I am back from the joint purchasing office of several national postal operators. Their sorting centres still fold cardboard letter trays by hand, and the night shifts can't be staffed. They will tender for a six-axis collaborative robot arm on a pedestal, with the tool that handles the blanks: 2,500 a year.

**Work**
- Payload 10 kg at the tool flange, gripper included. Reach 1,300 mm from shoulder axis to last wrist axis. Repeatability ±0.1 mm.
- One tray every 9 s, two shifts a day. Blanks of at least 300 x 260 mm and up to 1 kg come off a stack and are pressed down into a folding fixture.
- In that stroke the fixture's bar needs 50 N from a level face 205 mm above the blank, reaching from 125 to 200 mm beside the tool's axis, 170 mm wide.
- Other cells have stations all round, so each joint should turn 300° either way.

**People**
- No fence. ISO 10218-1 must be provable, with 25 mm left for a finger where moving parts close in normal work (ISO 13854).
- If power fails at standstill, the tool may sink 30 mm at most, and the blank stays held.
- Two fitters carry the arm: 35 kg at most without pedestal. They must change any joint on site with hand tools within an hour.

**Fits to**
- Table: four M12 bolts on a 160 mm square; pedestal foot within 230 mm square; arm's foot 460 mm above the table.
- Some arms go on machine frames with four M8 on a 170 mm circle and two 8 mm pins.
- Grippers: ISO 9409-1-50-4-M6, with an eight-pin M8 plug that takes 24 V, 0.5 A.
- Their cabinet: 48 V, 10 A lasting, 20 A peak. Air: 6 bar.

**Surroundings**
- 0 to 50 °C, paper dust and splashes, IP54.

The designer's answer:

**What the shoulder has to carry**

The worst case is the arm stretched out level. The payload alone gives 10 kg x 9.81 x 1.3 m = 128 N m at the shoulder. With the arm's own weight, and the tool counted on top of the payload, I estimate 275 N m at the shoulder, 128 at the elbow and 22 at the wrists, still to be tested. Two shifts a day means that lasting torque must cover these, not just peak torque.

Mass far out costs most. One joint size throughout would simplify spares, but the large gear unit weighs 3.0 kg and the small one 0.6 kg. Three large gears at the wrist would add 7.2 kg at about 1.2 m, or 84 N m at the shoulder. So I take three sizes: large for base and shoulder, medium for the elbow, small for the three wrist joints.

**Arms side by side**

With upper arm and forearm in one plane, the elbow needs a fork and folds only until the tubes meet. I set them side by side instead. The upper arm lies 178.3 mm beside the base axis, and an unpowered bend after the elbow brings the forearm back to 48.2 mm. That leaves 33 mm between the bare tubes. The lengths are 612 and 572.3 mm, and the last wrist axis lies 115.7 mm further on: 1,300 mm together.

The arms could be long castings. Drawn aluminium tubes, 108 and 86 mm across with 3 mm walls, are straight and need no large die. At 330 N m the upper tube, with a section modulus of 25,300 mm³, sees 13 MPa in bending. Turned ends are bonded in over 30 mm and cross-pinned in a jig that sets length and parallelism. If all 330 N m twisted the upper joint, the glue would carry 0.7 MPa.

**One joint, three sizes**

A planetary reducer with 3 arc minutes of play would give 1.1 mm at full reach, which rules out ±0.1 mm. A strain wave gear has practically none. I hold the flexspline and drive the ring gear, so 200 and 202 teeth give 101:1. The unit's crossed roller bearing carries the link.

A frameless motor sits round a hollow shaft, so the wires pass through the middle. Lasting torque is the lesser of the gear's limit and motor x 101 x 0.72:

- Large: the motor gives 313 N m, the gear allows 281. Needed: 275.
- Medium: the motor gives 138, the gear allows 140. Needed: 128.
- Small: 36. Needed: 22.

The large joints turn at 120°/s, which is 2,020 rpm at a motor wound for 2,100. The others turn at 180°/s, or 3,030 rpm.

An optical disc reads the motor. An 18-bit magnetic ring reads the output, one step being 0.03 mm at full reach. It sits on a tube that rises from the output through the motor shaft, so both readers share one plate under the cap.

**Holding still without power**

A friction brake at the output would have to hold 275 N m. On the motor shaft a small one will do. A spring drops a pin between the six arms of a wheel, and a solenoid holds the pin clear while the robot runs. The wheel sits in a clutch that slips at 4.2, 2 and 0.6 N m, or 424, 202 and 61 N m at the output before friction. A moving arm is thus slowed without a blow on the gear teeth.

The price is free travel. The motor can turn almost 60° before an arm meets the pin, which is 0.6° at the joint. With shoulder, elbow and first wrist joint all at their worst, the tool's axis sinks about 22 mm before the arms meet their pins. The clutches then slip on while they stop the fall. At the shoulder the load puts about 275 / 101 x 0.72 = 2 N m on the motor, which leaves 2.2 of the 4.2 N m to slow it, so it turns another 50° or so. With the elbow doing much the same, the tool would sink about 40 mm in all.

So if power fails at standstill, each drive board uses its last charge to short the motor's phases for half a second. The motor then turns only as fast as its copper can take up the load's power. Even if the shoulder's motor lost 100 W at its lasting 4.3 N m, it would lose 100 x (2 / 4.3)² = 22 W at 2 N m, which is 11 rad/s. With about 0.004 kg m² on its shaft that is 0.24 J, and the clutch's spare 2.2 N m stop it within 0.11 rad, or 6°. Reckoned alike, the elbow's motor slips 18°, and the wrist's 21° at most. That adds 4 mm to the 22, so the tool's axis sinks about 26 mm, still to be tested. But the three joints tilt the tool by about 2.2° in all, so the pusher's far edge, 215 mm further out, sinks about 34 mm, and 30 are allowed. The brake wheels need more arms, to shorten the free travel.

**Joints that a fitter can change**

Loose screws inside a joint would be hard to place in a sorting hall. Here ten hexagon screws stand started in the port's face. The flange passes over their heads by keyholes, twists 9° to a locating pin, and an open spanner tightens them through a groove 5.5, 5 or 4 mm high. An M5 at 8 N m clamps with about 8 kN; ten on a 64 mm radius hold 610 N m by friction at 0.12, against a peak of 330. The M4 connections hold at least 214 against 150, the M3 ones 100 against 56. A brake stop can load them harder: driven back through the gear's friction, the clutches slip at up to 4.2 x 101 / 0.72 = 589 N m, 281 and 84. The large flanges barely hold that, and the elbow's, at 227, doesn't: its screws must clamp harder or its clutch slip sooner.

A rubber band closes the groove. Where the seam turns, the band presses a split acetal ring on the flange and on a machined track of the housing.

**Making 15,000 joints a year**

Housings milled from solid would waste most of the metal. I die-cast them in A380 with 3 mm walls, drafted, using three slides: one for the gear's side, one for the cap's, one for the port. Gear, stator and rear bearing seats are then bored in one chucking, since they set the motor's air gap of 0.6 mm. A cast pot round the stator takes its heat into the shell, and ledges on it cool the drive board through soft pads.

Flanges, tube ends and shafts are turned. Brake wheels and cover plates are blanked. The caps are moulded in PP, with a foam gasket behind a bead that laps over the barrel. Gears, motors, bearings, encoders and solenoids are bought; the medium motor's stack, the small gear's flange and the wave generators' bores are made to order.

**Pedestal and tool**

The pedestal is a 139.7 x 4 mm steel tube between two welded 12.7 mm plates. Under 275 N m the tube alone tilts by 0.15 mrad, or 0.2 mm at full reach. That is constant for a given pose and load, so it doesn't spoil repeatability.

Needles or clamps would mark the blanks or need an edge. Four 30 mm suction cups on a 210 x 180 mm rectangle fit the smallest blank and hold 4 x 24 = 96 N against its 10 N. The ejector's valve is open at rest, so a power cut leaves the vacuum on. A 65 mm spacer makes room for ejector and hoses. The pressing face is a level plate on a post beside the wrist, 205 mm above the cups' lips.

**Wires, assembly, service**

48 V and an RS-485 pair run from board to board through the hollow shafts. Slip rings would allow endless turning, but nobody needs that. The air hose runs outside in a conduit, with loops at the joints, as a 6 mm hose in the cable tube's 13 mm bore would leave no way for the supply wires' plugs, which are 10.2 mm wide.

Each drive (shaft, bearings, gear) is pressed together on the bench and slid into the warm housing. Brake, board, encoders and cover plate follow from the cap's end. The arm is built outward from the base. To change a joint, the fitter opens the caps, unplugs the leads, rolls the bands back, takes off the split rings, loosens the screws and twists. A prop with a padded fork, adjustable in height and good for 50 kg, comes with each arm. It must carry the arm beyond the joint before the screws are loosened, or the arm's own weight can twist it off. After a board or joint change the zero must be set again.

**Check against the brief**

- Payload: to be tested. On estimated weights the shoulder's gear has only 2 % in hand, the tightest number here.
- Reach: met, 1,300 mm.
- Repeatability and one-hour joint change: to be tested.
- Cycle: the moves add up to 6.6 s, the base averaging at most 61°/s. That leaves 2.4 s for gripping and release; to be tested. Two shifts a day: the life of gears, bearings and brakes isn't shown, and has to be worked out from the cycle's loads.
- Blanks: met. Pressing face: met in size, from 93 to 215 mm, 190 mm wide. Its height is missed with a blank held, as the 205 mm hold for free cups and shrink as they fold under vacuum. How far they fold has to be measured; the post must be longer by that, which may narrow wrist 3's range. The bar's 50 N: met, as 200 mm beside the tool's axis they put at most 50 x 0.316 = 16 N m on a wrist joint rated 36.
- Turning 300°: the joints have no stops and are set to ±360°. Missed at the shoulder on this pedestal, as the 612 mm upper arm would reach the table 587 mm below; at the elbow, where the arm meets itself at about 160° of bend; and at wrist 2 and wrist 3 with this tool, whose pusher leaves wrist 3 only 175° in all. Wrist 1 turns fully only with the tool pointed away from the forearm. The conduit's loops and the twisted wires are to be tested over the full range. Question to the buyer: is 300° at the base enough, as it alone swings the arm to stations all round?
- Finger gap: 25 mm at the pusher, kept only by the controller's safety limits. Folding the elbow also relies on them. ISO 10218-1: to be assessed. Without a fence the swing can strike someone, so the controller limits speed and contact force; the force has to be measured to set the limits, and they may lengthen the cycle.
- Sinking: missed by calculation at the pusher's far edge, with about 34 mm against 30 at full reach and full load. The tool's axis sinks about 26 mm with the motors' phases shorted, against 40 mm without. To be tested with the new brake wheels. Blank held: met while air is on.
- Arm mass: met, 28.9 kg nominal against 35.
- Table, foot and height: met, 200 mm square and 460 mm. Frame, tool face and M8 socket: met, with 0.6 A at 24 V.
- Supply: about 350 W, or 7.3 A, to be tested. One large joint can draw 20 A at peak torque and full speed, so the controller keeps the whole arm's draw within 20 A. Air: met, as the ejector is made for 6 bar.
- IP54 and 0 to 50 °C: missed on a warm joint. At 75 °C, rubber has grown about 1 % more than the aluminium under it, which uses up the large bands' stretch of about 1 %. The bands must be moulded smaller to keep their grip; how much smaller, and how thick, has to be worked out. All else here is to be tested.

**Open points**

The model that follows has neither the longer pusher post, the smaller bands, the new brake wheels nor the change to the elbow's screws or clutch yet, and it leaves out the prop and the shorting of the phases.

- Its release waits for: the cups' fold and the pusher post, the bands' size, the elbow's connection, the life sums, the brake wheels and their sinking test, the measured contact force and the buyer's answer on turning.

design.py (build123d, millimetres) builds the pieces and their assembly, and ends with product, the parts list, where each made piece names the folder of its shop programs. Its other words: bodies: what moves as one, the first standing still; joins: how the copies of a body hold; joints: a tree, each at 0 in the pose drawn; stops: copies that meet at the end of a range; couples: gears, screws, belts and cables; springs: their two ends; cables: drawn only; order: each copy with the way it comes from, and how far; show: about six seconds of the product at work; stands: false if it is held, hung or bolted down; mounted: what a wall, door or bench holds; yearly: how many are made in a year; spec: the ratings, loads, sizes and flows of such a product; drives: what moves each axis; tools: tool points with their payload; tolerances: datums, sizes and fits that matter, by piece. Part 1 of 3:

FILE: design.py
"""Six-axis collaborative arm, 10 kg and 1300 mm, on its pedestal, with a suction tool for cardboard blanks."""

import math
from collections import defaultdict
from functools import cache

from build123d import *


class Sizes:
    """A list of named sizes."""

    def __init__(self, **sizes):
        self.__dict__.update(sizes)


# ---- Axes and pose
UPPER_ARM, FOREARM, WRIST_OFFSET = 612, 572.3, 163.9
UPPER_ARM_RISE, FOREARM_FALL = 18, 65  # degrees from level
STAND_TURN, TOOL_TURN = 33, 38  # pedestal and tool, about z
TRAVEL = 360
POSE = {"base": -90 - STAND_TURN, "shoulder": -UPPER_ARM_RISE, "elbow": UPPER_ARM_RISE + FOREARM_FALL, "wrist 1": FOREARM_FALL - 90, "wrist 2": -90,
        "wrist 3": TOOL_TURN - 180}
RATIO = 101  # 200 and 202 teeth; flexspline held, ring gear driven

# ---- Screws, by thread
PITCH = {2.5: 0.45, 3: 0.5, 4: 0.7, 5: 0.8, 6: 1, 8: 1.25, 12: 1.75}
CLEARANCE = {2.5: 2.9, 3: 3.4, 4: 4.5, 5: 5.5, 6: 6.6, 8: 8.5, 12: 13.5}
CAP_HEAD = {2.5: (4.5, 2), 3: (5.5, 2.5), 4: (7, 3), 5: (8.5, 4), 6: (10, 5), 8: (13, 6), 12: (18, 10)}  # ISO 4762: head, key
HEX_HEAD = {3: (5.5, 2, 6, 0.5), 4: (7, 2.8, 8, 0.8), 5: (8, 3.5, 10, 1)}  # ISO 10644: flats, height, washer, its thickness
WASHER = {8: (8.4, 16, 1.6), 12: (13, 24, 2.5)}  # ISO 7089
KEYHOLE = {3: 6.9, 4: 8.6, 5: 11}
COUNTERBORE = {3: 6.2, 4: 7.8, 5: 9.5, 6: 11}
LEAD_IN, REAM_ROOM = 0.5, 0.6
FIT, SPIGOT_FIT, GEAR_FIT = 0.02, 0.03, 0.005  # a side, off the shaft
PRESS, HUB_PRESS, BEARING_PRESS = 0.02, 0.03, 0.005  # a side, on the shaft

# ---- What all joint modules share. Heights count from the output face toward the cap; the side port looks along +x
WALL, RIB_W, DRAFT, RIB_DRAFT, POCKET_DRAFT, DEEP_DRAFT, CAST_ROUND, STOCK = 3, 5.6, 1.2, 0.8, 1.7, 0.9, 0.8, 0.4  # die castings
RIM_SLANT = 17
BLEND_LEAST, BLEND_GROWTH, BLEND_SINK = 1.2, 0.45, 0.15  # between barrel and port: tight at the crotch, wide at the flanks
CAP_WALL, CAP_DRAFT, CAP_DOME, BEAD_OUT, BEAD_HIGH, RECESS_R, RECESS_FLOOR = 2.2, 2, 2, 1.3, 4.8, 3.3, 2  # wall and floor
CAP_LAP, CAP_PLAY, BEAD_DRAFT = 1.1, 0.2, 1.2  # the bead laps over the barrel, which takes a knock on the cap
GASKET_SEAT, GASKET_T, GASKET_W, GASKET_IN = 2.1, 3, 3.1, 0.6  # the foam lies behind the bead, squeezed by a third
SPANNER_ROOM = 0.5  # barrels and collars stand back so far: a link screw backs out over a turn, and an open spanner passes
SEAT_DEEP, SEAT_W = 1.2, 1.2  # a seat on each side of the screws' groove
SLIDE_T, SLIDE_GAP, SLIDE_PLAY, SLIDE_SPLIT = 1, 0.3, 0.05, 2
BAND_T, BAND_GRIP = 2, 0.7  # a band is drawn as moulded; on its seat the whole section lies BAND_GRIP further out
LINK_ANGLES = [30, 60, 90, 120, 150, 210, 240, 270, 300, 330]  # the ten screws of a connection, from its locating pin
TWIST = 9  # keyhole to seat
SPIGOT_HIGH, PIN_D, PIN_LONG, PIN_OUT, PIN_WALL = 2.5, 3, 8, 2.5, 0.6
GEAR_SCREWS, GEAR_PILOT, FLEX_T, FLANGE_FLOOR, PLATE_HUB, PULLER_M = 12, 1.5, 0.6, 6, 1.5, 3
BEARING_BORE, BEARING_OD, BEARING_W, BEARING_LAND, PRELOAD_GAP, LIP_R, LIP_T = 25, 37, 7, 28.8, 0.8, 16, 2  # 6805
BALL_D, WAVE_BORE, WAVE_OD, WAVE_STRIP, WAVE_TURNS = 3, 25.4, 33, 0.4, 4
SHAFT_BORE, SHAFT_END_D, ROTOR_SEAT_D, SHAFT_COLLAR_D, SHAFT_COLLAR_W = 19, 24, 33, 35, 2
SHAFT_FLATS, FLAT_ANGLE, BRAKE_SEAT_D = 23, 165, 24.9
LIP_SEAL, HUB_GRIP, SEAL_OD, SEAL_W, V_RING_OD, V_RING_FREE, V_RING_FITTED = (1.6, 3), 12, 32, 4, 21, 5.2, 4.5
SNAP_W, BORE_GROOVE_D, SHAFT_GROOVE_D, END_PLAY = 1.7, 38, 24.2, 0.04  # snap rings without lugs fix the front bearing
CLIP_T, CLIP_GROOVE_D, CLIP_GROOVE_W = 1.2, 23.9, 1.3  # DIN 471 25 x 1.2
GUIDE_OD, GUIDE_ID, GUIDE_FOOT_D, GUIDE_END_D = 17, 13, 15, 16  # cable tube
STEADY_BORE, STEADY_LAND, STEADY_OD, STEADY_W, STEADY_RIM_D, STEADY_RIM_T = 15, 16.9, 21, 4, 23, 0.8  # F6702, at the tube's upper end
AIR_GAP, MAGNET_OVER, COIL_ROOM = 0.6, 2, 1.5
BRAKE_SPACER, LINING_OD, LINING_T, PRESSURE_T, SHIM_T, BRAKE_WAVE_T, CLUTCH_PLAY = 3.6, 35, 0.5, 0.91, 0.5, 2, 0.2
STAR_T, STAR_ARMS, STAR_HUB_R, STAR_TIP_R, STAR_ARM_W = 1.9, 6, 18.5, 26, 6
BRAKE_R, BRAKE_ANGLE, BRAKE_STROKE, BRAKE_WEB = 28.5, 270, 3.5, 4.5
BRAKE_PIN_D, BRAKE_COLLAR_D, BRAKE_COLLAR_T, BRAKE_STEM, BRAKE_ARMATURE, BRAKE_DROP = 4, 9.5, 2.5, 8, 14, 0.8
SPRING_OD, SPRING_WIRE, SPRING_FREE, SPRING_COILS = 5.4, 0.3, 10, 5  # 0.26 N on the dropped pin, 0.7 N on the lifted one
SOLENOID = (11, 12, 18)
BOARD_T, BOARD_OVER_CEILING, BOARD_HOLE_R, BOARD_SCREW_D, BOARD_PIN_D, NOTCH_DEEP = 1.6, 20, 14, 3.2, 6.4, 7.5
LEDGE_R, LEDGE_W, LEDGE_ARC, LEDGE_DRAFT, PAD_T, PAD_FITTED = 29.8, 4.8, 40, 1.5, 1.5, 1.2  # cast ledges take the board's heat
BOARD_STANDOFF, COVER_T, COVER_R, COVER_HOLE_R, COVER_EAR_R = 20, 1.52, 26, STEADY_OD / 2 + 0.01, 4
DISC_R, DISC_HUB_R, DISC_HUB_HIGH, DISC_OVER_BOARD, DISC_T = 22, 14.5, 5, 3.5, 0.6
MAGNET_R, MAGNET_HIGH, MAGNET_OVER_BOARD, MAGNET_HUB_R, MAGNET_T = 16, 8, 10, 14, 2.8
CLAMP_R, CLAMP_SEAT, CLAMP_SLIT, CLAMP_ANGLE = 11.2, 2.5, 0.6, 95  # the magnet ring's slit hub
SET_M, SET_LONG, SET_Z = 2.5, 3, 2.2  # screws in the hubs of both encoders
OPTICAL_ANGLE, MAGNETIC_ANGLE, READER_SCREW_R, READER_SCREW_SPAN = 150, 212, 20.5, 10
READER_LONG, READER_W, OPTICAL_DEEP, MAGNETIC_DEEP, PEG_D, PEG_PLAY, PEG_RADII = 11, 16, 10.3, 9, 2, 0.06, (18, 22.5)
BUS_PLUG = Sizes(name="Bus plug", size=(4.5, 5.9, 8), poles=[(0, 0)], grams=0.3, bought="keyed plug and board socket JST PH, 2 poles, 2 A",
                 finish="green plastic")
SENSOR_PLUG = Sizes(name="Encoder plug", size=(10.8, 4.3, 7.3), poles=[(0, 0)], grams=0.4, bought="keyed plug and board socket JST GH, 6 poles, 1 A",
                    finish="ivory plastic")
SUPPLY_PLUG = Sizes(name="Supply plug", size=(5.2, 10.2, 20), poles=[(0, 2.5), (0, -2.5)], hole=1.8, grams=2,
                    bought="keyed plug and board socket XT30, 2 poles, 15 A, 30 A peak", finish="yellow plastic")
LIGHT_PHASES = Sizes(name="Wrist phase plug", size=(8.5, 11.8, 16.5), poles=[(-0.55, -3.96), (-0.55, 0), (-0.55, 3.96)], hole=1.7, grams=2.2,
                     bought="keyed plug and board socket JST VH, 3 poles, 10 A", finish="ivory plastic")
HEAVY_PHASES = Sizes(name="Arm phase plug", size=(11, 13.8, 24), poles=[(x, y) for y in (-4.2, 0, 4.2) for x in (-2.1, 2.1)], grams=6,
                     bought="keyed plug and board socket Mini-Fit HCS, 6 contacts of 13 A, two leads a phase", finish="ivory plastic")
SUPPLY_WIRE, BUS_WIRE, WIRE_LEVEL = 2.2, 1.6, 28  # 1.5 mm2 in thin ETFE; a twisted pair; their height over the board
STRANDS = [(-1.3, 2.2), (2.5, 0), (-1.3, -2.2)]  # plus, minus and bus about the middle of their way
SENSOR_PLUG_R, SENSOR_PLUG_ANGLES = 31, (118, 242)

# Rated torque is the lesser of the gear's limit for mean torque and of motor x 101 x 0.72. The large and medium gears are of the
# high-torque series (mean 281 and 140, repeated peak 433 and 204 N m). Made to order: the medium motor's stack of 18, the small gear's
# flange of 84, and the bore of each wave generator
LARGE = Sizes(
    name="Large", r=75.5, port_r=75, cross=89.3, port=89, crown=86, rim=55.5, cap_round=10, disc=7, nose=12, post_r=65, posts=range(30, 360, 60),
    link_m=5, link_long=20, link_tap=14.5, boss_d=8.4, port_rib=5, link_r=64, spigot_r=42, neck_r=58, window_r=16, cap_standoff=25, board_r=69.5,
    notch_w=20,
    gear=32, series="high-torque", gear_r=71, gear_bolt_r=66, gear_turn=0, ring_r=55, ring_bolt_r=50, ring_screws=12, teeth_r=40.6,
    gear_m=5, gear_long=40, ring_long=30, ring_top=26, brim=50.5, plate=54, web=59, gear_torque=178, gear_grams=(190, 450, 480, 1090, 770, 14),
    motor_d=115, stack=25, coil=6.5, coil_rim=2.8, gap_d=87, rotor_bore=72, motor_torque=4.3, rpm=2100, motor_grams=(549, 372, 367),
    slip=4.2, brake_newtons=470, wire=2, phases=HEAVY_PHASES, plug_r=46, plugs=(17, 52, -48, 70, -11),
    hatch=(41, 54, 16, WALL), ledges=(-41, 19, 220),
    rated=281, peak=330, speed=120)
MEDIUM = Sizes(
    name="Medium", r=58.5, port_r=58, cross=69.3, port=70, crown=68, rim=43.3, cap_round=9, disc=4.5, nose=9, post_r=50, posts=range(45, 360, 90),
    link_m=4, link_long=12, link_tap=9, boss_d=6.8, port_rib=2.4, link_r=50.5, spigot_r=32, neck_r=44, window_r=13, cap_standoff=7, board_r=54,
    notch_w=18,
    gear=25, series="high-torque", gear_r=55, gear_bolt_r=51, gear_turn=15, ring_r=42.5, ring_bolt_r=38.5, ring_screws=12, teeth_r=31.7,
    gear_m=4, gear_long=35, ring_long=20, ring_top=19, brim=39, plate=42, web=47, gear_torque=87, gear_grams=(95, 180, 220, 530, 350, 9),
    motor_d=85, stack=18, coil=5.5, coil_rim=2.2, gap_d=63, rotor_bore=51, motor_torque=1.9, rpm=3100, motor_grams=(227, 200, 155),
    slip=2, brake_newtons=220, wire=2, phases=HEAVY_PHASES, plug_r=39, plugs=(26, 64, -62, 90, -20),
    hatch=(26.8, 39.8, 16, WALL), ledges=(-46, 46, 220),
    rated=138, peak=150, speed=180)
SMALL = Sizes(
    name="Small", r=45.5, port_r=45, cross=59.7, port=56, crown=56, rim=34.3, cap_round=9, disc=4, nose=7.5, post_r=37, posts=range(60, 360, 120),
    link_m=3, link_long=10, link_tap=7, boss_d=5.8, port_rib=2.4, link_r=38.5, spigot_r=25, neck_r=34.2, window_r=11, cap_standoff=8, board_r=41,
    notch_w=12,
    gear=20, series="slim", gear_r=42, gear_bolt_r=38.5, gear_turn=0, ring_r=34, ring_bolt_r=30, ring_screws=8, teeth_r=25.4,
    gear_m=3, gear_long=25, ring_long=16, ring_top=15, brim=30, plate=32.5, web=35.5, gear_torque=40, gear_grams=(50, 90, 105, 200, 160, 5),
    motor_d=60, stack=10, coil=4.5, coil_rim=1.8, gap_d=43, rotor_bore=33, motor_torque=0.5, rpm=4000, motor_grams=(68, 72, 54),
    slip=0.6, brake_newtons=70, wire=1.6, phases=LIGHT_PHASES, plug_r=32, plugs=(20, 44, -17, 84, -39),
    hatch=(22.6, 36, 14, 13), ledges=(135, 220),
    rated=36, peak=56, speed=180)
MODULES = (LARGE, MEDIUM, SMALL)

for j in MODULES:  # the stack of each module
    j.mouth = j.nose + SPANNER_ROOM
    j.race = j.ring_top + 1
    j.gear_pin = j.gear_turn + 180 / GEAR_SCREWS
    j.gear_tap = j.race + j.gear_long - j.web + 2 * PITCH[j.gear_m]
    j.stack_low = j.web + COIL_ROOM + j.coil
    j.stack_top = j.stack_low + j.stack
    j.rotor_low, j.rotor_high = j.stack_low - MAGNET_OVER, j.stack + 2 * MAGNET_OVER
    j.pilot_r = round(j.teeth_r + 1.3)
    j.wave_low, j.wave_top = j.nose + GEAR_PILOT + 1, j.ring_top + 4.5
    j.shaft_low = j.nose + GEAR_PILOT + V_RING_FITTED
    j.front_bearing = j.web - PLATE_HUB - BEARING_W
    j.bore_groove, j.shaft_groove = j.front_bearing + BEARING_W + END_PLAY + CLIP_T, j.front_bearing - END_PLAY - CLIP_T  # the flanks that bear
    j.shaft_seal = j.front_bearing - LIP_T - SEAL_W
    j.ceiling = j.stack_top + j.coil + COIL_ROOM
    j.deck = j.ceiling + WALL
    j.lead_r = (j.motor_d + j.gap_d) / 4 - 0.5
    j.star = j.ceiling + BEARING_W + BRAKE_SPACER + PRESSURE_T + LINING_T
    j.clip = j.star + STAR_T + LINING_T + PRESSURE_T + SHIM_T + BRAKE_WAVE_T
    j.flats = j.ceiling + BEARING_W + BRAKE_SPACER - LEAD_IN
    j.board = j.ceiling + BOARD_OVER_CEILING
    j.board_top = j.board + BOARD_T
    j.cover = j.board_top + BOARD_STANDOFF
    j.cap_seat = j.cover + COVER_T + j.cap_standoff
SPRING_FITTED = round(SMALL.board_top - (SMALL.star - BRAKE_DROP + BRAKE_STROKE + BRAKE_COLLAR_T), 2)

# ---- Elbow bend and tubes
BEND = Sizes(r=MEDIUM.r, port_r=54.5, cross=LARGE.port + LARGE.cross - MEDIUM.cross + SMALL.cross + SMALL.port - WRIST_OFFSET, port=62,
             rim=MEDIUM.rim, mouth=0, post_r=MEDIUM.post_r, posts=MEDIUM.posts,
             link_m=MEDIUM.link_m, link_tap=MEDIUM.link_tap, boss_d=MEDIUM.boss_d, port_rib=MEDIUM.port_rib, link_r=47.5, spigot_r=MEDIUM.spigot_r,
             window_r=13, floor=3.5, standoff=50)
BEND.board = BEND.cross + MEDIUM.cap_seat - MEDIUM.cross - BEND.standoff  # top of the posts
BEND_PORT = Sizes(**vars(MEDIUM) | dict(name="Bend", r=BEND.port_r + 0.5, port_r=BEND.port_r, link_r=BEND.link_r, neck_r=41))
UPPER_TUBE_D, FOREARM_TUBE_D = 108, 86
END_COLLAR, END_FLARE = 1.5, 4
TUBE_WALL, END_LONG, END_SPIGOT, END_WALL, END_FLOOR = 3, 22, 30, 2.5, 3
GLUE_GAP, TUBE_SEAM, TUBE_PIN_D, TUBE_PIN_LONG, TUBE_PIN_IN = 0.15, 0.3, 4, 6, 12
UPPER_TUBE_LONG = UPPER_ARM - LARGE.port - MEDIUM.port - 2 * (END_LONG + TUBE_SEAM)
FOREARM_TUBE_LONG = FOREARM - BEND.port - SMALL.port - 2 * (END_LONG + TUBE_SEAM)

# ---- Base and pedestal
BASE_D, BASE_HIGH, BASE_BOLT_R, BASE_PIN_D = 190, 38, 85, 8
BASE_BOLT_ANGLES, BASE_PIN_ANGLES = (45, 135, 225, 315), (27, 207)
LUG_EDGE, LUG_ROOT, LUG_HALF, SKIRT_T, SKIRT_CUT_W, BASE_PIN_DEEP = 11, 17, 12, 7, 24, 7
BASE_ROOM_R, BASE_DECK, END_CAP_HIGH, BASE_PIN_LONG, BASE_PIN_IN = 57.5, 6, 12, 14, 8
GLAND_M, GLAND_PITCH, GLAND_Z, GLAND_SEAT, GLAND_SEAT_D, GLAND_OUT, GLAND_LONG, ARM_CABLE_D = 20, 1.5, 22.5, 73, 29, 20, 60, 9
PEDESTAL_HIGH, COLUMN_D, STAND_PLATE_T, TOP_PLATE_D, FOOT_W, FOOT_CORNER, FOOT_BOLT_SPAN = 460, 139.7, 12.7, 204, 200, 15, 160
COLUMN_WALL, STAND_HOLE_D = 4, 80
COLUMN_PORT_D, COLUMN_PORT_Z, STUD_HIGH = 32, 394, 29

# ---- Tool flange: ISO 9409-1-50-4-M6
FLANGE_LONG, BOSS_D, BOSS_HIGH, FLANGE_BEVEL, PILOT_D, PILOT_DEEP, TOOL_BOLT_R, TOOL_PIN_D, TOOL_TAP = 32.5, 63, 6.5, 4, 31.5, 6.5, 25, 6, 9
TOOL_BOARD_ANGLES, FEED_PLUG_X, SOCKET_PLUG_X, FEED_WIRE, FUSE_D, FUSE_LONG = (0, 115, 245), 11, -16, 1, 3.4, 7.5
FEED_PLUG = Sizes(name="Tool feed plug", size=(6, 8.3, 4.3), grams=0.3, bought="keyed plug and side-entry board socket JST GH, 4 poles, 1 A",
                  finish="ivory plastic")
SOCKET_PLUG = Sizes(name="Tool signal plug", size=(6, 10, 2.9), grams=0.3, bought="keyed plug and side-entry board socket JST SH, 8 poles, 1 A",
                    finish="ivory plastic")
TOOL_ROOM_DEEP, TOOL_BOARD_R, TOOL_BOARD_SCREW_R, TOOL_STANDOFF = 17, 24, 19.5, 5
SOCKET_M, SOCKET_PITCH, SOCKET_THREAD, SOCKET_Z, SOCKET_SEAT, SOCKET_SEAT_D = 8, 1, 9, 8, 44, 13  # M8 circular connector, IEC 61076-2-104
SOCKET_BODY_M = 10  # its mounting thread, whose core lets the lead's plug through end on

# ---- Suction tool and tool line
SPACER_D, SPACER_LONG, TOOL_PLATE_T, TOOL_PLATE, CUP_SPAN, EAR_R, EAR_BLEND = BOSS_D, 65, 7.94, (150, 140), (210, 180), 16, 25
POST_X, POST_SECTION, POST_HIGH, POST_SCREW_SPAN = 100, (12, 80), 135, 50
POST_HOLE_D, POST_HOLE_ROWS = 4, [(7, 18), (0, 57), (0, 103), (33, 128)]  # spare holes in the post's face: from its middle, from its foot
SPACER_SPIGOT, SPACER_TIP_D, POST_TAP = 4, 20, 17
PUSHER, PUSHER_T, PUSHER_BEVEL = (122, 190), 4.76, 35
STEM_M, STEM_BELOW, STEM_ABOVE, CUP_D, CUP_HIGH = 14, 31, 12, 30, 26
PIPE_D, PIPE_PITCH, PIPE_LONG, FITTING_HIGH = 9.73, 0.907, 7, 14  # G1/8
EJECTOR, EJECTOR_X, EJECTOR_SCREW_SPAN = (22, 60, 28), -56, 50
VALVE, VALVE_Z, VALVE_LEAD_D, LEAD_PLUG_OUT, LEAD_PLUG_LONG = (10, 30, 18), 12, 3.5, 17, 20
CONDUIT_D, HOSE_D, STRAP_W, STRAP_T, CONDUIT_OFF = 14, 6, 8, 2, 26
UPPER_STRAPS, FOREARM_STRAPS = (178, 447), (167, 424)  # from shoulder and elbow


# ---- Sketch helpers
UP, DOWN = (Align.CENTER, Align.CENTER, Align.MIN), (Align.CENTER, Align.CENTER, Align.MAX)


def tan(degrees):
    return math.tan(math.radians(degrees))


def polar(r, degrees):
    return r * math.cos(math.radians(degrees)), r * math.sin(math.radians(degrees))


def circle_of(r, angles):
    return [polar(r, a) for a in angles]


def evenly(count, first=0):
    return [first + 360 * k / count for k in range(count)]


def half_section(points):
    """The closed outline through (radius, height) points, to be revolved about z; a third number rounds that corner."""
    with BuildSketch(Plane.XZ) as section:
        with BuildLine():
            Polyline(*[p[:2] for p in points], close=True)
        make_face()
        for *corner, radius in (p for p in points if len(p) == 3):
            fillet(section.vertices().sort_by_distance(tuple(corner))[0], radius)
    return section.sketch


def make_ring(bore, outside, high, edge=0, low=0):
    with BuildPart() as ring:
        with BuildSketch(Plane.XY.offset(low)):
            Circle(outside / 2)
            Circle(bore / 2, mode=Mode.SUBTRACT)
        extrude(amount=high)
        if edge:
            chamfer(ring.edges().filter_by(GeomType.CIRCLE), edge)
    return ring.part


def drill_depth(m, thread):
    return thread + 2 * PITCH[m]


def holes(plane, spots, d, deep):
    """Holes that go in against the plane's normal."""
    with BuildPart() as bores:
        with Locations(plane), Locations(*spots):
            Cylinder(d / 2, deep, align=DOWN)
    return bores.part


def tapped_holes(plane, spots, m, thread):
    """Blind threads, with the core hole that runs on under them."""
    with BuildPart() as bores:
        with Locations(plane), Locations(*spots):
            Cylinder(m / 2, thread, align=DOWN)
            Cylinder(round(m - PITCH[m], 2) / 2, drill_depth(m, thread), align=DOWN)
    return bores.part


def reamed_holes(plane, spots, d, deep):
    """Blind pin holes, H7, with the drilled hole that runs on under them."""
    with BuildPart() as bores:
        add([holes(plane, spots, d, deep), holes(plane, spots, d - 0.2, deep + REAM_ROOM)])
    return bores.part


def under(z):
    """A face at z that looks down."""
    return Plane((0, 0, z), x_dir=(1, 0, 0), z_dir=(0, 0, -1))


def drafted(sketch, plane, deep, angle, corner=0, floor=0):
    """A polar pattern of like faces, laid on the plane and pushed out along its normal, narrowing as it goes."""
    with BuildPart() as prism:
        with BuildPart(mode=Mode.PRIVATE) as first:
            extrude(sketch.faces().sort_by_distance((100, 10))[0], deep, dir=(0, 0, 1))
            draft(first.faces().sort_by(Axis.Z)[1:-1], Plane.XY, angle)
            if corner:
                fillet(first.edges().filter_by_position(Axis.Z, 0.1, deep - 0.1), corner)
            if floor:
                fillet(first.edges().group_by(Axis.Z)[-1], floor)
        with PolarLocations(0, len(sketch.faces())):
            add(first.part)
    return plane * prism.part


# ---- Housings and elbow bend
def port_plane(j, out=0):
    """The port's face; its x points to the locating pin."""
    return Plane((j.port + out, 0, j.cross), x_dir=(0, 0, -1), z_dir=(1, 0, 0))


def rim_plane(j, up=0):
    return Plane((0, 0, j.cross + j.rim + up), x_dir=(1, 0, tan(RIM_SLANT)), z_dir=(-tan(RIM_SLANT), 0, 1))


def rim_top(j):
    return j.cross + j.rim + j.r * tan(RIM_SLANT)


def window_z(j):
    return j.cross + j.spigot_r - j.window_r - WALL


def link_seat(j, plane):
    """What a connection needs in the face that takes its screws: ten threads and the locating pin's hole."""
    return [tapped_holes(plane, circle_of(j.link_r, LINK_ANGLES), j.link_m, j.link_tap),
            reamed_holes(plane, [(j.link_r, 0)], PIN_D, PIN_LONG - PIN_OUT)]


def port_neck(j, stock):
    """The side port and its blend into the barrel: the track of a ball that grows as it rolls from the crotch to the flank."""
    def on_blend(angle, part):
        up, side = polar(1, angle)
        ball, barrel = BLEND_LEAST + BLEND_GROWTH * j.r * side ** 2, j.r - BLEND_SINK
        y, z = (j.port_r + ball) * side, (j.port_r + ball) * up
        x = math.sqrt((barrel + ball) ** 2 - y * y)
        way = Vector(x, y, 0).normalized() * (1 - part) + Vector(0, side, up) * part
        return Vector(x, y, j.cross + z) - way.normalized() * ball

    def loop(points):
        return Wire([Edge.make_spline(points, periodic=True, parameters=list(range(len(points) + 1)))])

    rows = [[on_blend(a, k / 4) for a in evenly(72, 180)] for k in range(5)]
    blend = [loop(row) for row in rows]
    root = loop([Vector(-10, 0.6 * p.Y, j.cross + 0.6 * (p.Z - j.cross)) for p in rows[0]])
    mouth = loop([Vector(j.port + stock, p.Y, p.Z) for p in rows[-1]])
    skins = [Shell.make_loft(wires) for wires in ([root, blend[0]], blend, [blend[-1], mouth])]
    return Solid(Shell([Face(root), *(face for skin in skins for face in skin.faces()), Face(mouth)])).fix()


@cache
def housing_skin(j, stock=0):
    with BuildPart() as skin:
        with Locations((0, 0, j.mouth - stock)):
            Cylinder(j.r, rim_top(j) + 10, align=UP, rotation=(0, 0, 180))
        split(bisect_by=rim_plane(j), keep=Keep.BOTTOM)
        add(port_neck(j, stock))
    return skin.part


def inner_r(j, z):
    """The barrel's drafted inside, on the cap's side."""
    return j.r - WALL - (rim_top(j) - z) * tan(DRAFT)


def post_ribs(j, low, inner):
    """Ribs up the barrel's wall, whose tops take the standoffs."""
    grow = (j.board - low) * tan(RIB_DRAFT)
    with BuildSketch() as feet:
        with Locations(*[Rot(0, 0, a) * Pos(inner - grow, 0) for a in j.posts]):
            RectangleRounded(j.r - inner + 2 * grow, RIB_W + 2 * grow, 1 + grow, align=(Align.MIN, Align.CENTER))
    return drafted(feet.sketch, Plane.XY.offset(low), j.board - low, RIB_DRAFT)


@cache
def gear_room(j):
    """The cast hollow for gear, motor and rear bearing, with stock on the seats."""
    def bore(r, low, high):
        return [(r, low), (r - (high - low) * tan(DRAFT), high)]

    # The gear's seat guides the bearing plate before the magnets reach the stator
    start, seat, lip = j.mouth - 1, j.web - j.stack - MAGNET_OVER - 1, j.ceiling + BEARING_W + PRELOAD_GAP
    with BuildPart() as room:
        revolve(half_section([
            (0, start), *bore(j.gear_r + 0.3 + (seat - start) * tan(DRAFT), start, seat), *bore(j.gear_r - STOCK, seat + 0.7, j.web - STOCK),
            *bore(j.motor_d / 2 - STOCK, j.web - STOCK, j.stack_top - STOCK), *bore(j.motor_d / 2 - j.coil_rim + 0.8, j.stack_top - STOCK, j.ceiling),
            *bore(BEARING_OD / 2 - STOCK, j.ceiling, lip - STOCK), *bore(LIP_R, lip - STOCK, lip + LIP_T), (0, lip + LIP_T)]), Axis.Z)
    return room.part


def ledge_outline(wide):
    with BuildSketch() as ledge:
        SlotArc(Edge.make_circle(LEDGE_R, start_angle=-LEDGE_ARC / 2, end_angle=LEDGE_ARC / 2), wide)
    return ledge.sketch


def lead_hatch(j):
    """The cast opening by which the motor's leads leave the pot, plug first."""
    inner, outer, wide, deep = j.hatch
    with BuildPart() as hatch:
        with BuildSketch(mode=Mode.PRIVATE) as opening:
            with Locations((inner, 0)):
                RectangleRounded(outer - inner, wide, 1.5, align=(Align.MIN, Align.CENTER))
        add(drafted(opening.sketch, under(j.deck), deep, 3))
        add(gear_room(j), mode=Mode.SUBTRACT)
    return hatch.part


@cache
def cap_room(j):
    """The cast hollow round the motor's pot, for brake, board and wires."""
    top, floor, boss = rim_top(j) + 1, j.web + drill_depth(j.gear_m, j.gear_tap) + WALL, j.ceiling + BEARING_W + PRELOAD_GAP + LIP_T
    pot = j.motor_d / 2 + WALL
    foot = pot + (j.deck - floor) * tan(DRAFT)
    with BuildPart() as room:
        revolve(half_section([(pot, j.deck), (foot, floor, CAST_ROUND), (inner_r(j, floor), floor, CAST_ROUND), (inner_r(j, top), top), (pot, top)]),
                Axis.Z)
        with BuildSketch(mode=Mode.PRIVATE) as pockets:  # between the gear's screws
            Circle(inner_r(j, floor) - CAST_ROUND - 0.1)
            Circle(foot + CAST_ROUND + 0.1, mode=Mode.SUBTRACT)
            with PolarLocations(j.gear_bolt_r, GEAR_SCREWS, j.gear_turn):
                Rectangle(j.r / 2, j.gear_m + 3.4, mode=Mode.SUBTRACT)
        add(drafted(pockets.sketch, under(floor), floor - j.web - WALL, 3, 1.5, CAST_ROUND))
        add(post_ribs(j, floor, pot - 2), mode=Mode.SUBTRACT)
        revolve(half_section([(0, boss), (BEARING_OD / 2 + 2.5, boss), (BEARING_OD / 2 + 2.9, j.deck, CAST_ROUND), (j.post_r - 3.4, j.deck),
                              (j.post_r - 3, j.board), (j.post_r - 3, top), (0, top)]), Axis.Z)
        with Locations((*polar(BRAKE_R, BRAKE_ANGLE), j.deck)):  # guide of the brake pin
            Cone(4.2, 3.9, j.star - BRAKE_DROP - j.deck, align=UP, mode=Mode.SUBTRACT)
        with BuildSketch(mode=Mode.PRIVATE) as web:  # ties it to the bearing's boss
            with Locations(Rot(0, 0, BRAKE_ANGLE) * Pos(BRAKE_R, 0)):
                Rectangle(BRAKE_R - BEARING_OD / 2, BRAKE_WEB, align=(Align.MAX, Align.CENTER))
        add(drafted(web.sketch, Plane.XY.offset(j.deck), boss - j.deck, 3), mode=Mode.SUBTRACT)
        high = j.board - PAD_FITTED - j.deck
        ledge = drafted(ledge_outline(LEDGE_W + 2 * high * tan(LEDGE_DRAFT)), Plane.XY.offset(j.deck), high, LEDGE_DRAFT)
        with Locations(*[Rot(0, 0, angle) for angle in j.ledges]):
            add(ledge, mode=Mode.SUBTRACT)
        add(lead_hatch(j))
    return room.part


@cache
def port_room(j):
    """The port's cast pockets: cells between ribs and screw bosses, the register, and the window for the wires."""
    face, deep = Plane((j.port + STOCK, 0, j.cross), x_dir=(0, 0, -1), z_dir=(-1, 0, 0)), j.port - 0.4 * j.r
    with BuildPart() as room:
        with BuildSketch(mode=Mode.PRIVATE) as cells:
            Circle(j.port_r - WALL + 0.5)
            Circle(j.spigot_r + 2.5, mode=Mode.SUBTRACT)
            with PolarLocations(j.link_r, 12):
                Rectangle(j.r, j.port_rib, mode=Mode.SUBTRACT)
            with PolarLocations(j.link_r, 12):
                Circle(j.boss_d / 2, mode=Mode.SUBTRACT)
                if j is not LARGE:  # too near the wall to stand free of it
                    Rectangle(20, j.boss_d, align=(Align.MIN, Align.CENTER), mode=Mode.SUBTRACT)
        add(drafted(cells.sketch, face, deep, DEEP_DRAFT if j is LARGE else POCKET_DRAFT, 1.2))
        with Locations(face):
            Cone(j.spigot_r - STOCK, j.spigot_r - STOCK - deep * tan(POCKET_DRAFT), deep, align=UP)
        Cylinder(j.r - 0.5, rim_top(j), align=UP, rotation=(0, 0, 180), mode=Mode.SUBTRACT)
        shallow = [edge for cell in room.solids() if abs(cell.center().Y) < j.r / 3 for edge in cell.edges()]
        fillet([edge for edge in shallow if all(abs(math.hypot(*tuple(edge @ t)[:2]) - j.r + 0.5) < 0.01 for t in (0, 0.5))], CAST_ROUND)
        with BuildSketch(mode=Mode.PRIVATE) as window:
            with Locations((j.cross - window_z(j), 0)):
                Circle(j.window_r)
        add(drafted(window.sketch, face, deep, POCKET_DRAFT))
        revolve(half_section([(0, 0), (inner_r(j, 0), 0), (inner_r(j, rim_top(j)), rim_top(j)), (0, rim_top(j))]), Axis.Z, mode=Mode.SUBTRACT)
    return room.part


def register(j, plane, deep=SPIGOT_HIGH + 1):
    """The bore, H7, that centres a flange's spigot."""
    with BuildPart() as bore:
        with Locations(plane):
            Cylinder(j.spigot_r, deep, align=DOWN)
            Cone(j.spigot_r, j.spigot_r + LEAD_IN, LEAD_IN, align=DOWN)
    return bore.part


def seat_profile(j):
    """The three seats that are bored in one chucking, from the mouth inward: gear with bearing plate, stator, rear bearing."""
    stator, bearing, lip = j.motor_d / 2 + 0.03, BEARING_OD / 2 + GEAR_FIT, j.ceiling + BEARING_W + PRELOAD_GAP
    return [(j.gear_r, j.mouth), (j.gear_r, j.web), (stator + LEAD_IN, j.web), (stator, j.web + LEAD_IN), (stator, j.stack_top),
            (bearing + LEAD_IN, j.stack_top),
            (bearing + LEAD_IN, j.ceiling), (bearing, j.ceiling + LEAD_IN), (bearing, lip), (LIP_R - 1, lip)]


def gear_spots(j):
    return circle_of(j.gear_bolt_r, evenly(GEAR_SCREWS, j.gear_turn))


def ring_spots(j):
    return circle_of(j.ring_bolt_r, evenly(j.ring_screws))


def gear_pin_spot(j):
    """The pin that clocks gear and bearing plate to the housing's threads."""
    return polar(j.gear_bolt_r - 1, j.gear_pin)


def slide_track(j):
    """The machined step at the barrel's mouth, on which the slide ring runs."""
    r = j.port_r - SEAT_DEEP - SLIDE_PLAY
    return [(r - 0.3, j.mouth), (r, j.mouth + 0.3), (r, j.mouth + SEAT_W + SLIDE_GAP), (j.r + 1, j.mouth + SEAT_W + SLIDE_GAP)]


def make_housing(j):
    with BuildPart() as housing:
        add(housing_skin(j))
        for room in (gear_room(j), cap_room(j), port_room(j)):
            add(room, mode=Mode.SUBTRACT)
        seats = seat_profile(j)
        revolve(half_section([(0, j.mouth), *seats, (0, seats[-1][1])]), Axis.Z, mode=Mode.SUBTRACT)
        revolve(half_section([*slide_track(j), (j.r + 1, j.mouth)]), Axis.Z, mode=Mode.SUBTRACT)
        add([register(j, port_plane(j)), *link_seat(j, port_plane(j)),
             tapped_holes(under(j.web), gear_spots(j), j.gear_m, j.gear_tap),
             tapped_holes(Plane.XY.offset(j.board), circle_of(j.post_r, j.posts), 3, 6),
             holes(Plane.XY.offset(j.star), [polar(BRAKE_R, BRAKE_ANGLE)], BRAKE_PIN_D, j.star - j.ceiling + 1),
             holes(Plane.XY.offset(j.web + WALL), [gear_pin_spot(j)], PIN_D + 0.2, WALL)], mode=Mode.SUBTRACT)
        if j.motor_d / 2 < BRAKE_R + BRAKE_PIN_D:  # the drill's point, in the wall of the motor's pot
            with Locations((*polar(BRAKE_R, BRAKE_ANGLE), j.ceiling - 1)):
                Cone(0, BRAKE_PIN_D / 2 - 0.1, (BRAKE_PIN_D / 2 - 0.1) / tan(59), align=DOWN, mode=Mode.SUBTRACT)
    return housing.part


@cache
def bend_room():
    j, top, boss = BEND, rim_top(BEND) + 1, drill_depth(MEDIUM.link_m, MEDIUM.link_tap) + WALL
    with BuildPart() as room:
        revolve(half_section([(0, j.floor), (inner_r(j, j.floor), j.floor, 1.5), (inner_r(j, top), top), (0, top)]), Axis.Z)
        with BuildSketch():  # bosses for the elbow's screws
            with PolarLocations(MEDIUM.link_r + 3, 12):
                SlotCenterToCenter(6, 8)
        extrude(amount=boss, taper=3, mode=Mode.SUBTRACT)
        add(post_ribs(j, 0, j.post_r - 3), mode=Mode.SUBTRACT)
        with Locations((0, 0, -STOCK)):
            Cone(MEDIUM.spigot_r - STOCK - 0.3, MEDIUM.spigot_r - STOCK, j.floor + STOCK, align=UP)
    return room.part


def make_elbow_bend():
    j = BEND
    with BuildPart() as bend:
        add(housing_skin(j))
        for room in (bend_room(), port_room(j)):
            add(room, mode=Mode.SUBTRACT)
        add([register(j, port_plane(j)), *link_seat(j, port_plane(j)), register(MEDIUM, under(0), j.floor),
             *link_seat(MEDIUM, under(0).rotated((0, 0, 180))),
             tapped_holes(Plane.XY.offset(j.board), circle_of(j.post_r, j.posts), 3, 7)], mode=Mode.SUBTRACT)
    return bend.part


# ---- Caps and seals
def cap_body(j, inset):
    """The cap's outside (inset 0) or its inside: a drafted skirt, a round shoulder, a shallow dome and the screws' recesses."""
    low, top = j.cross + j.rim - j.r * tan(RIM_SLANT) - 1, j.cross + j.crown - inset
    foot = j.r - 0.1 - inset
    edge = foot - (top - CAP_DOME - low) * tan(CAP_DRAFT)
    with BuildPart() as body:
        with BuildSketch(Plane.XZ) as section:
            with BuildLine():
                Polyline((0, top), (0, low), (foot, low), (edge, top - CAP_DOME))
                TangentArc((0, top), (edge, top - CAP_DOME), tangent=(1, 0))
            make_face()
            fillet(section.vertices().sort_by_distance((edge, top - CAP_DOME, 0))[0], j.cap_round - inset)
        revolve(axis=Axis.Z)
        with BuildSketch(mode=Mode.PRIVATE) as recesses:
            with Locations(*[Rot(0, 0, a) * Pos(j.post_r + 10, 0) for a in j.posts]):
                SlotCenterToCenter(20, 2 * (RECESS_R + 0.8 * inset + 12 * tan(4)))
        add(drafted(recesses.sketch, under(j.cap_seat + (0 if inset else RECESS_FLOOR) + 12), 12, 4), mode=Mode.SUBTRACT)
    return body.part


def rim_axes(r):
    """Half axes of a circle about the barrel's axis, as the slanted rim cuts it."""
    return r / math.cos(math.radians(RIM_SLANT)), r


def rim_disc(j, r, low, high):
    """A drafted slice along the rim, of radius r at the cap's edge."""
    with BuildPart() as disc:
        for up in (low, high):
            with BuildSketch(rim_plane(j, up)):
                Ellipse(*rim_axes(r - (up + CAP_LAP) * tan(BEAD_DRAFT)))
        loft(ruled=True)
    return disc.part


@cache
def cap_outside(j):
    with BuildPart() as outside:
        add(cap_body(j, 0))
        split(bisect_by=rim_plane(j, GASKET_SEAT / 2), keep=Keep.TOP)
        add(rim_disc(j, j.r + BEAD_OUT, -CAP_LAP, BEAD_HIGH - CAP_LAP))
    return outside.part


def cap_holes(j):
    return holes(Plane.XY.offset(j.cap_seat + RECESS_FLOOR), circle_of(j.post_r, j.posts), CLEARANCE[3] + 0.2, RECESS_FLOOR)


def gasket_rebate(j):
    return rim_disc(j, j.r + CAP_PLAY, -CAP_LAP - 1, GASKET_SEAT)


def make_cap(j):
    with BuildPart() as cap:
        add(cap_outside(j))
        add([cap_body(j, CAP_WALL), cap_holes(j)], mode=Mode.SUBTRACT)
        add(gasket_rebate(j), mode=Mode.SUBTRACT)
    return cap.part


def gasket_axes(j):
    """Half axes of the gasket's outer and inner edge."""
    return [rim_axes(j.r - GASKET_IN - inset) for inset in (0, GASKET_W)]


def make_cap_gasket(j):
    outer, inner = gasket_axes(j)
    with BuildPart() as gasket:
        with BuildSketch():
            Ellipse(*outer)
            Ellipse(*inner, mode=Mode.SUBTRACT)
        extrude(amount=GASKET_T)
    return gasket.part


def band_width(j):
    return j.mouth - j.disc + 2 * SEAT_W


def make_band(seat_r, wide):
    return make_ring(2 * (seat_r - BAND_GRIP), 2 * (seat_r - BAND_GRIP + BAND_T), wide)


def make_sealing_band(j):
    return make_band(j.port_r - SEAT_DEEP + SLIDE_T, band_width(j))


def make_tube_band(j):
    return make_band(j.port_r - SEAT_DEEP, band_width(j))


def make_slide_ring(j):
    """It bridges the turning seam: the band presses it on the flange's seat and on the housing's track, and covers its split."""
    outer = j.port_r - SEAT_DEEP + SLIDE_T
    with BuildPart() as ring:
        with BuildSketch():
            Circle(outer)
            Circle(outer - SLIDE_T - PRESS, mode=Mode.SUBTRACT)
            with PolarLocations(outer, 1, 45):
                Rectangle(6, SLIDE_SPLIT, mode=Mode.SUBTRACT)
        extrude(amount=band_width(j))
    return ring.part


# ---- Flanges and tubes
def spigot_outline(j):
    r = j.spigot_r - SPIGOT_FIT
    return [(r - LEAD_IN, -SPIGOT_HIGH), (r, LEAD_IN - SPIGOT_HIGH), (r, 0)]


def keyhole_outline(j):
    """Spigot, bright rim, the seat of ring or band, and the foot of the neck that leaves room for the screw heads."""
    seat, rim = j.port_r - SEAT_DEEP, j.disc - SEAT_W
    return [*spigot_outline(j), (j.port_r, 0), (j.port_r, rim), (seat, rim), (seat, j.disc), (j.neck_r, j.disc)]


def keyholes(j):
    """Ten keyholes, and the slot whose end the locating pin meets."""
    with BuildPart() as cuts:
        with BuildSketch():
            for angle, wide in [(0, PIN_D + 0.2), *((a, CLEARANCE[j.link_m]) for a in LINK_ANGLES)]:
                SlotArc(Edge.make_circle(j.link_r, start_angle=angle, end_angle=angle + TWIST), wide)
            with Locations(*circle_of(j.link_r, [a + TWIST for a in LINK_ANGLES])):
                Circle(KEYHOLE[j.link_m] / 2)
        extrude(amount=j.disc)
    return cuts.part


def turned(outside, inside):
    """The section of a turned piece; both lists run upward."""
    return half_section([*outside, *(inside[::-1] or [(0, outside[-1][1]), (0, outside[0][1])])])


def output_flange_outlines(j):
    pilot, top, floor, hollow = j.pilot_r - FIT, j.nose + GEAR_PILOT, j.nose - FLANGE_FLOOR, j.spigot_r - 4
    return ([*keyhole_outline(j), (j.neck_r, j.nose), (pilot, j.nose), (pilot, top - LEAD_IN), (pilot - LEAD_IN, top)],
            [(hollow, -SPIGOT_HIGH), (hollow, floor), (GUIDE_ID / 2 + LEAD_IN, floor), (GUIDE_ID / 2, floor + LEAD_IN), (GUIDE_ID / 2, floor + 1),
             (GUIDE_FOOT_D / 2, floor + 1),
             (GUIDE_FOOT_D / 2, top - LEAD_IN), (GUIDE_FOOT_D / 2 + LEAD_IN, top)])


def ring_screw_seat(j):
    return j.gear_m + 0.5


def make_output_flange(j):
    with BuildPart() as flange:
        revolve(turned(*output_flange_outlines(j)), Axis.Z)
        add([keyholes(j), holes(under(0), ring_spots(j), CLEARANCE[j.gear_m], j.nose)], mode=Mode.SUBTRACT)
        add(holes(under(0), ring_spots(j), COUNTERBORE[j.gear_m], ring_screw_seat(j)), mode=Mode.SUBTRACT)
    return flange.part


def tube_end_outlines(j, tube_d):
    """Keyhole flange and neck under the band, the bright collar, and the spigot that is bonded into the tube."""
    r, seat, step, top = tube_d / 2, j.port_r - SEAT_DEEP, j.mouth + SEAT_W, END_LONG + END_SPIGOT
    inner, collar, flare = r - TUBE_WALL - GLUE_GAP, step + END_COLLAR, min(j.port_r - r, END_FLARE)
    room, hollow = inner - END_WALL, j.neck_r - 3.5
    floor = [(hollow, END_FLOOR), (hollow, collar + flare), (room, collar + flare)] if hollow < room else [(room, END_FLOOR)]
    return ([*keyhole_outline(j), (j.neck_r, j.mouth), (seat, j.mouth), (seat, step), (j.port_r, step), (j.port_r, collar), (r, collar + flare),
             (r, END_LONG), (inner, END_LONG), (inner, top - 1), (inner - 1, top)],
            [(j.spigot_r - 4, -SPIGOT_HIGH), (j.spigot_r - 4, END_FLOOR), *floor, (room, top)])


def tube_pin_plane(tube_d, z=END_LONG + TUBE_SEAM + TUBE_PIN_IN):
    """Where the cross pin enters that clocks an end to its tube; it lies in line with the end's slot for the locating pin."""
    return Plane((tube_d / 2, 0, z), x_dir=(0, 1, 0), z_dir=(1, 0, 0))


def make_tube_end(j, tube_d):
    with BuildPart() as end:
        revolve(turned(*tube_end_outlines(j, tube_d)), Axis.Z)
        add([keyholes(j), holes(tube_pin_plane(tube_d), [(0, 0)], TUBE_PIN_D, TUBE_PIN_LONG + 1)], mode=Mode.SUBTRACT)
    return end.part


def make_arm_tube(d, long):
    with BuildPart() as tube:
        add(make_ring(d - 2 * TUBE_WALL, d, long))
        add([holes(tube_pin_plane(d, z).offset(1), [(0, 0)], TUBE_PIN_D, TUBE_PIN_LONG) for z in (TUBE_PIN_IN, long - TUBE_PIN_IN)], mode=Mode.SUBTRACT)
    return tube.part


def base_outlines():
    j, r, deck = LARGE, BASE_D / 2, BASE_HIGH - BASE_DECK
    return ([(r - LEAD_IN, 0), (r, LEAD_IN), (r, LUG_EDGE), (j.port_r, LUG_ROOT), (j.port_r, BASE_HIGH)],
            [(BASE_ROOM_R, 0), (BASE_ROOM_R, deck), (j.spigot_r, deck), (j.spigot_r, BASE_HIGH - LEAD_IN), (j.spigot_r + LEAD_IN, BASE_HIGH)])


def skirt_cuts():
    """Middle radius, first and last angle of the two cuts that leave the lugs over the pin holes."""
    return [(LARGE.port_r + 0.5 + SKIRT_CUT_W / 2, a + LUG_HALF, a + 180 - LUG_HALF) for a in BASE_PIN_ANGLES]


GLAND_PLANE = Plane((-GLAND_SEAT, 0, GLAND_Z), x_dir=(0, 1, 0), z_dir=(-1, 0, 0))
SOCKET_PLANE = Plane((-SOCKET_SEAT, 0, -SOCKET_Z), x_dir=(0, 1, 0), z_dir=(-1, 0, 0))


def make_base():
    with BuildPart() as base:
        revolve(turned(*base_outlines()), Axis.Z)
        with BuildSketch(Plane.XY.offset(SKIRT_T)):
            for r, first, last in skirt_cuts():
                SlotArc(Edge.make_circle(r, start_angle=first, end_angle=last), SKIRT_CUT_W)
        extrude(amount=LUG_ROOT, mode=Mode.SUBTRACT)
        add([*link_seat(LARGE, Plane.XY.offset(BASE_HIGH)),
             holes(Plane.XY.offset(SKIRT_T), circle_of(BASE_BOLT_R, BASE_BOLT_ANGLES), CLEARANCE[8], SKIRT_T),
             reamed_holes(under(0), circle_of(BASE_BOLT_R, [-a for a in BASE_PIN_ANGLES]), BASE_PIN_D, BASE_PIN_DEEP),
             holes(GLAND_PLANE, [(0, 0)], GLAND_M, 20)], mode=Mode.SUBTRACT)
        add(holes(GLAND_PLANE.offset(5), [(0, 0)], GLAND_SEAT_D, 5), mode=Mode.SUBTRACT)
    return base.part


def tool_flange_outlines():
    """Outside, the room for the tool board, and the centring recess."""
    r, room, step, pilot = SMALL.port_r, SMALL.spigot_r, BOSS_HIGH - FLANGE_LONG, PILOT_D / 2
    return ([(BOSS_D / 2 - LEAD_IN, -FLANGE_LONG), (BOSS_D / 2, LEAD_IN - FLANGE_LONG), (BOSS_D / 2, step), (r - FLANGE_BEVEL, step),
             (r, step + FLANGE_BEVEL), (r, 0)],
            [(0, -TOOL_ROOM_DEEP), (room, -TOOL_ROOM_DEEP), (room, -LEAD_IN), (room + LEAD_IN, 0)],
            [(pilot + LEAD_IN, -FLANGE_LONG), (pilot, LEAD_IN - FLANGE_LONG), (pilot, PILOT_DEEP - FLANGE_LONG), (0, PILOT_DEEP - FLANGE_LONG)])


TOOL_BOLTS, TOOL_PIN = circle_of(TOOL_BOLT_R, evenly(4, 45)), (-TOOL_BOLT_R, 0)
TOOL_BOARD_SPOTS = circle_of(TOOL_BOARD_SCREW_R, TOOL_BOARD_ANGLES)


def make_tool_flange():
    outside, room, recess = tool_flange_outlines()
    with BuildPart() as flange:
        revolve(turned(outside, recess + room), Axis.Z)
        add([*link_seat(SMALL, Plane.XY), tapped_holes(under(-FLANGE_LONG), TOOL_BOLTS, 6, TOOL_TAP),
             reamed_holes(under(-FLANGE_LONG), [TOOL_PIN], TOOL_PIN_D, TOOL_PIN_D + 1),
             tapped_holes(Plane.XY.offset(-TOOL_ROOM_DEEP), TOOL_BOARD_SPOTS, 3, 7), holes(SOCKET_PLANE, [(0, 0)], SOCKET_BODY_M, SOCKET_THREAD)],
            mode=Mode.SUBTRACT)
        add([holes(SOCKET_PLANE, [(0, 0)], SOCKET_BODY_M - SOCKET_PITCH, 22), holes(SOCKET_PLANE.offset(2), [(0, 0)], SOCKET_SEAT_D, 2)],
            mode=Mode.SUBTRACT)
    return flange.part

# ---- Gear unit: a bought hat-type strain wave set in its crossed roller bearing
def make_flexspline(j):
    inner, skin = j.teeth_r - FLEX_T, j.plate - 0.8
    with BuildPart() as hat:
        revolve(half_section([(inner, j.wave_low), (j.teeth_r, j.wave_low), (j.teeth_r, skin - FLEX_T), (j.ring_r + 0.5, skin - FLEX_T),
                              (j.ring_r + 0.5, j.brim), (j.gear_r - 0.2, j.brim),
                              (j.gear_r - 0.2, j.plate), (j.ring_r + 0.5, j.plate), (j.ring_r + 0.5, skin), (inner, skin)]), Axis.Z)
        add(holes(under(j.brim), gear_spots(j), CLEARANCE[j.gear_m], j.plate - j.brim), mode=Mode.SUBTRACT)
        add(holes(Plane.XY.offset(j.plate), [gear_pin_spot(j)], PIN_D + 0.2, j.plate - j.brim), mode=Mode.SUBTRACT)
    return hat.part


def make_ring_gear(j):
    step = j.nose + GEAR_PILOT + 0.5
    with BuildPart() as ring:
        revolve(half_section([(j.pilot_r + LEAD_IN, j.nose), (j.ring_r, j.nose), (j.ring_r, j.ring_top), (j.teeth_r + 0.1, j.ring_top),
                              (j.teeth_r + 0.1, step), (j.pilot_r, step),
                              (j.pilot_r, j.nose + LEAD_IN)]), Axis.Z)
        add(holes(under(j.nose), ring_spots(j), CLEARANCE[j.gear_m], j.ring_top - j.nose), mode=Mode.SUBTRACT)
    return ring.part


def make_wave_generator(j):
    bore, outer, cam = SHAFT_END_D / 2, j.teeth_r - FLEX_T - 0.05, 0.74 * j.teeth_r
    with BuildPart() as plug:
        revolve(half_section([(bore, j.wave_low), (outer, j.wave_low), (outer, j.ring_top + 1), (bore + 5, j.ring_top + 1), (bore + 5, j.wave_top),
                              (bore + 0.3, j.wave_top), (bore, j.wave_top - 0.3)]), Axis.Z)
        for z in (j.wave_low, j.ring_top):  # between the races of its thin ball bearing
            add(make_ring(2 * cam + 3, 2 * outer - 3, 1, low=z), mode=Mode.SUBTRACT)
        add(holes(under(j.wave_low), circle_of(bore + 3, evenly(4)), PULLER_M, 5), mode=Mode.SUBTRACT)  # threads for a puller
    return plug.part


def roller_track(j, play):
    mid, half = (j.race + 3 + j.brim) / 2, j.gear_bolt_r - CLEARANCE[j.gear_m] / 2 - j.ring_r - 1
    return [(j.ring_r + play, mid - half), (j.ring_r + half + play, mid), (j.ring_r + play, mid + half)]


def ring_thread(j):
    return ring_screw_seat(j) + j.ring_long - j.ring_top + 1.5


def make_inner_race(j):
    with BuildPart() as race:
        revolve(half_section([(j.teeth_r + 1, j.ring_top), (j.ring_r, j.ring_top), *roller_track(j, 0), (j.ring_r, j.brim - 0.5),
                              (j.teeth_r + 1, j.brim - 0.5)]), Axis.Z)
        add(holes(under(j.ring_top), ring_spots(j), j.gear_m, ring_thread(j)), mode=Mode.SUBTRACT)
    return race.part


def make_outer_race(j):
    inner, seal = j.ring_r + 0.05, j.ring_r + LIP_SEAL[0]
    with BuildPart() as race:
        revolve(half_section([(seal, j.race), (j.gear_r - FIT, j.race), (j.gear_r - FIT, j.brim - LEAD_IN), (j.gear_r - FIT - LEAD_IN, j.brim),
                              (inner, j.brim), *roller_track(j, 0.05)[::-1],
                              (inner, j.race + LIP_SEAL[1]), (seal, j.race + LIP_SEAL[1])]), Axis.Z)
        add(holes(under(j.race), gear_spots(j), CLEARANCE[j.gear_m], j.brim - j.race), mode=Mode.SUBTRACT)
    return race.part


def make_lip_seal(j):
    wide, high = LIP_SEAL
    with BuildPart() as seal:
        revolve(half_section([(j.ring_r + x, j.race + z) for x, z in [(0.5, 0.2), (wide, 0.2), (wide, high), (0.5, high), (-0.25, high - 1)]]),
                Axis.Z)
    return seal.part


# ---- Motor and its shaft
def bearing_plate_outlines(j):
    """The rim shares the gear's bore. Inside, from below: the seal's seat, the lip, the front bearing's seat."""
    hub, rim, top = BEARING_OD / 2 + 3, j.gear_r - GEAR_FIT, j.web + PLATE_HUB
    seal, lip, seat = SEAL_OD / 2, SEAL_OD / 2 - 0.5, BEARING_OD / 2 - 0.01
    return ([(hub, j.shaft_seal), (hub, j.plate), (rim, j.plate), (rim, j.web - LEAD_IN), (rim - LEAD_IN, j.web), (hub, j.web), (hub, top)],
            [(seal + LEAD_IN, j.shaft_seal), (seal, j.shaft_seal + LEAD_IN), (seal, j.shaft_seal + SEAL_W), (lip, j.shaft_seal + SEAL_W),
             (lip, j.front_bearing), (seat, j.front_bearing), (seat, top - 0.3), (seat + 0.3, top)])


def make_bearing_plate(j):
    with BuildPart() as plate:
        revolve(turned(*bearing_plate_outlines(j)), Axis.Z)
        add([holes(Plane.XY.offset(j.bore_groove), [(0, 0)], BORE_GROOVE_D, CLIP_GROOVE_W),
             holes(under(j.plate), gear_spots(j), CLEARANCE[j.gear_m], j.web - j.plate),
             holes(Plane.XY.offset(j.web), [gear_pin_spot(j)], PIN_D, j.web - j.plate)], mode=Mode.SUBTRACT)
    return plate.part


def make_snap_ring(bore):
    with BuildPart() as ring:
        add(make_ring(bore, bore + 2 * SNAP_W, CLIP_T))
        Box(bore, bore / 6, CLIP_T, align=(Align.MIN, Align.CENTER, Align.MIN), mode=Mode.SUBTRACT)
    return ring.part


def make_shaft_seal():
    """Its lip looks toward the grease."""
    r, shaft = SEAL_OD / 2 + 0.1, BEARING_BORE / 2
    with BuildPart() as seal:
        revolve(half_section([(r - 1.2, 0), (r, 0), (r, SEAL_W - LEAD_IN), (r - 0.3, SEAL_W), (shaft + 0.6, SEAL_W), (shaft - 0.2, 1), (shaft + 0.3, 0.4),
                              (shaft + 1, 0.4), (shaft + 1.4, SEAL_W - 1.2), (r - 1.2, SEAL_W - 1.2)]), Axis.Z)
    return seal.part


def make_v_ring():
    """It grips the cable tube's foot; its lip runs on the motor shaft's end."""
    bore, r = GUIDE_FOOT_D / 2 - 0.2, V_RING_OD / 2
    with BuildPart() as ring:
        revolve(half_section([(bore, 0), (r, 0), (r, 2.6), (bore + 1.1, 2.8), (r, V_RING_FREE - 0.6), (r - 0.4, V_RING_FREE), (bore, 3.2)]), Axis.Z)
    return ring.part


def motor_shaft_outlines(j):
    """Seats from the output end: wave generator, seal and front bearing, collar, rotor, rear bearing, brake, encoder disc."""
    end, seat, land, collar = SHAFT_END_D / 2 + PRESS, BEARING_BORE / 2 + BEARING_PRESS, BEARING_LAND / 2 - 0.2, SHAFT_COLLAR_D / 2
    rotor, tight, brake = ROTOR_SEAT_D / 2 - FIT, ROTOR_SEAT_D / 2 + HUB_PRESS, BRAKE_SEAT_D / 2
    rotor_top, disc, rear = j.rotor_low + j.rotor_high, j.board_top + DISC_OVER_BOARD, j.ceiling + BEARING_W - LEAD_IN
    hub, top = SHAFT_END_D / 2 - FIT, disc + DISC_HUB_HIGH
    grip = [(tight, j.rotor_low), (tight, j.rotor_low + HUB_GRIP), (rotor, j.rotor_low + HUB_GRIP + LEAD_IN)]  # knurled at the collar's end
    return ([(end - 0.3, j.shaft_low), (end, j.shaft_low + LEAD_IN), (end, j.wave_top), (seat, j.wave_top),
             (seat, j.front_bearing + BEARING_W), (land, j.front_bearing + BEARING_W), (land, j.rotor_low - SHAFT_COLLAR_W),
             (collar, j.rotor_low - SHAFT_COLLAR_W), (collar, j.rotor_low), *(grip if j.rotor_bore > ROTOR_SEAT_D else [(rotor, j.rotor_low)]),
             (rotor, rotor_top - LEAD_IN), (rotor - LEAD_IN, rotor_top), (land, rotor_top), (land, j.ceiling),
             (seat, j.ceiling), (seat, rear), (brake, rear + LEAD_IN), (brake, disc), (hub, disc), (hub, top - LEAD_IN),
             (hub - LEAD_IN, top)],
            [(SHAFT_BORE / 2, j.shaft_low), (SHAFT_BORE / 2, top)])


def make_turned(outlines):
    with BuildPart() as piece:
        revolve(turned(*outlines), Axis.Z)
    return piece.part


def shaft_grooves(j):
    """Lower flank and diameter: under the front bearing, and over the brake."""
    return [(j.shaft_groove, SHAFT_GROOVE_D), (j.clip + CLIP_T - CLIP_GROOVE_W, CLIP_GROOVE_D)]
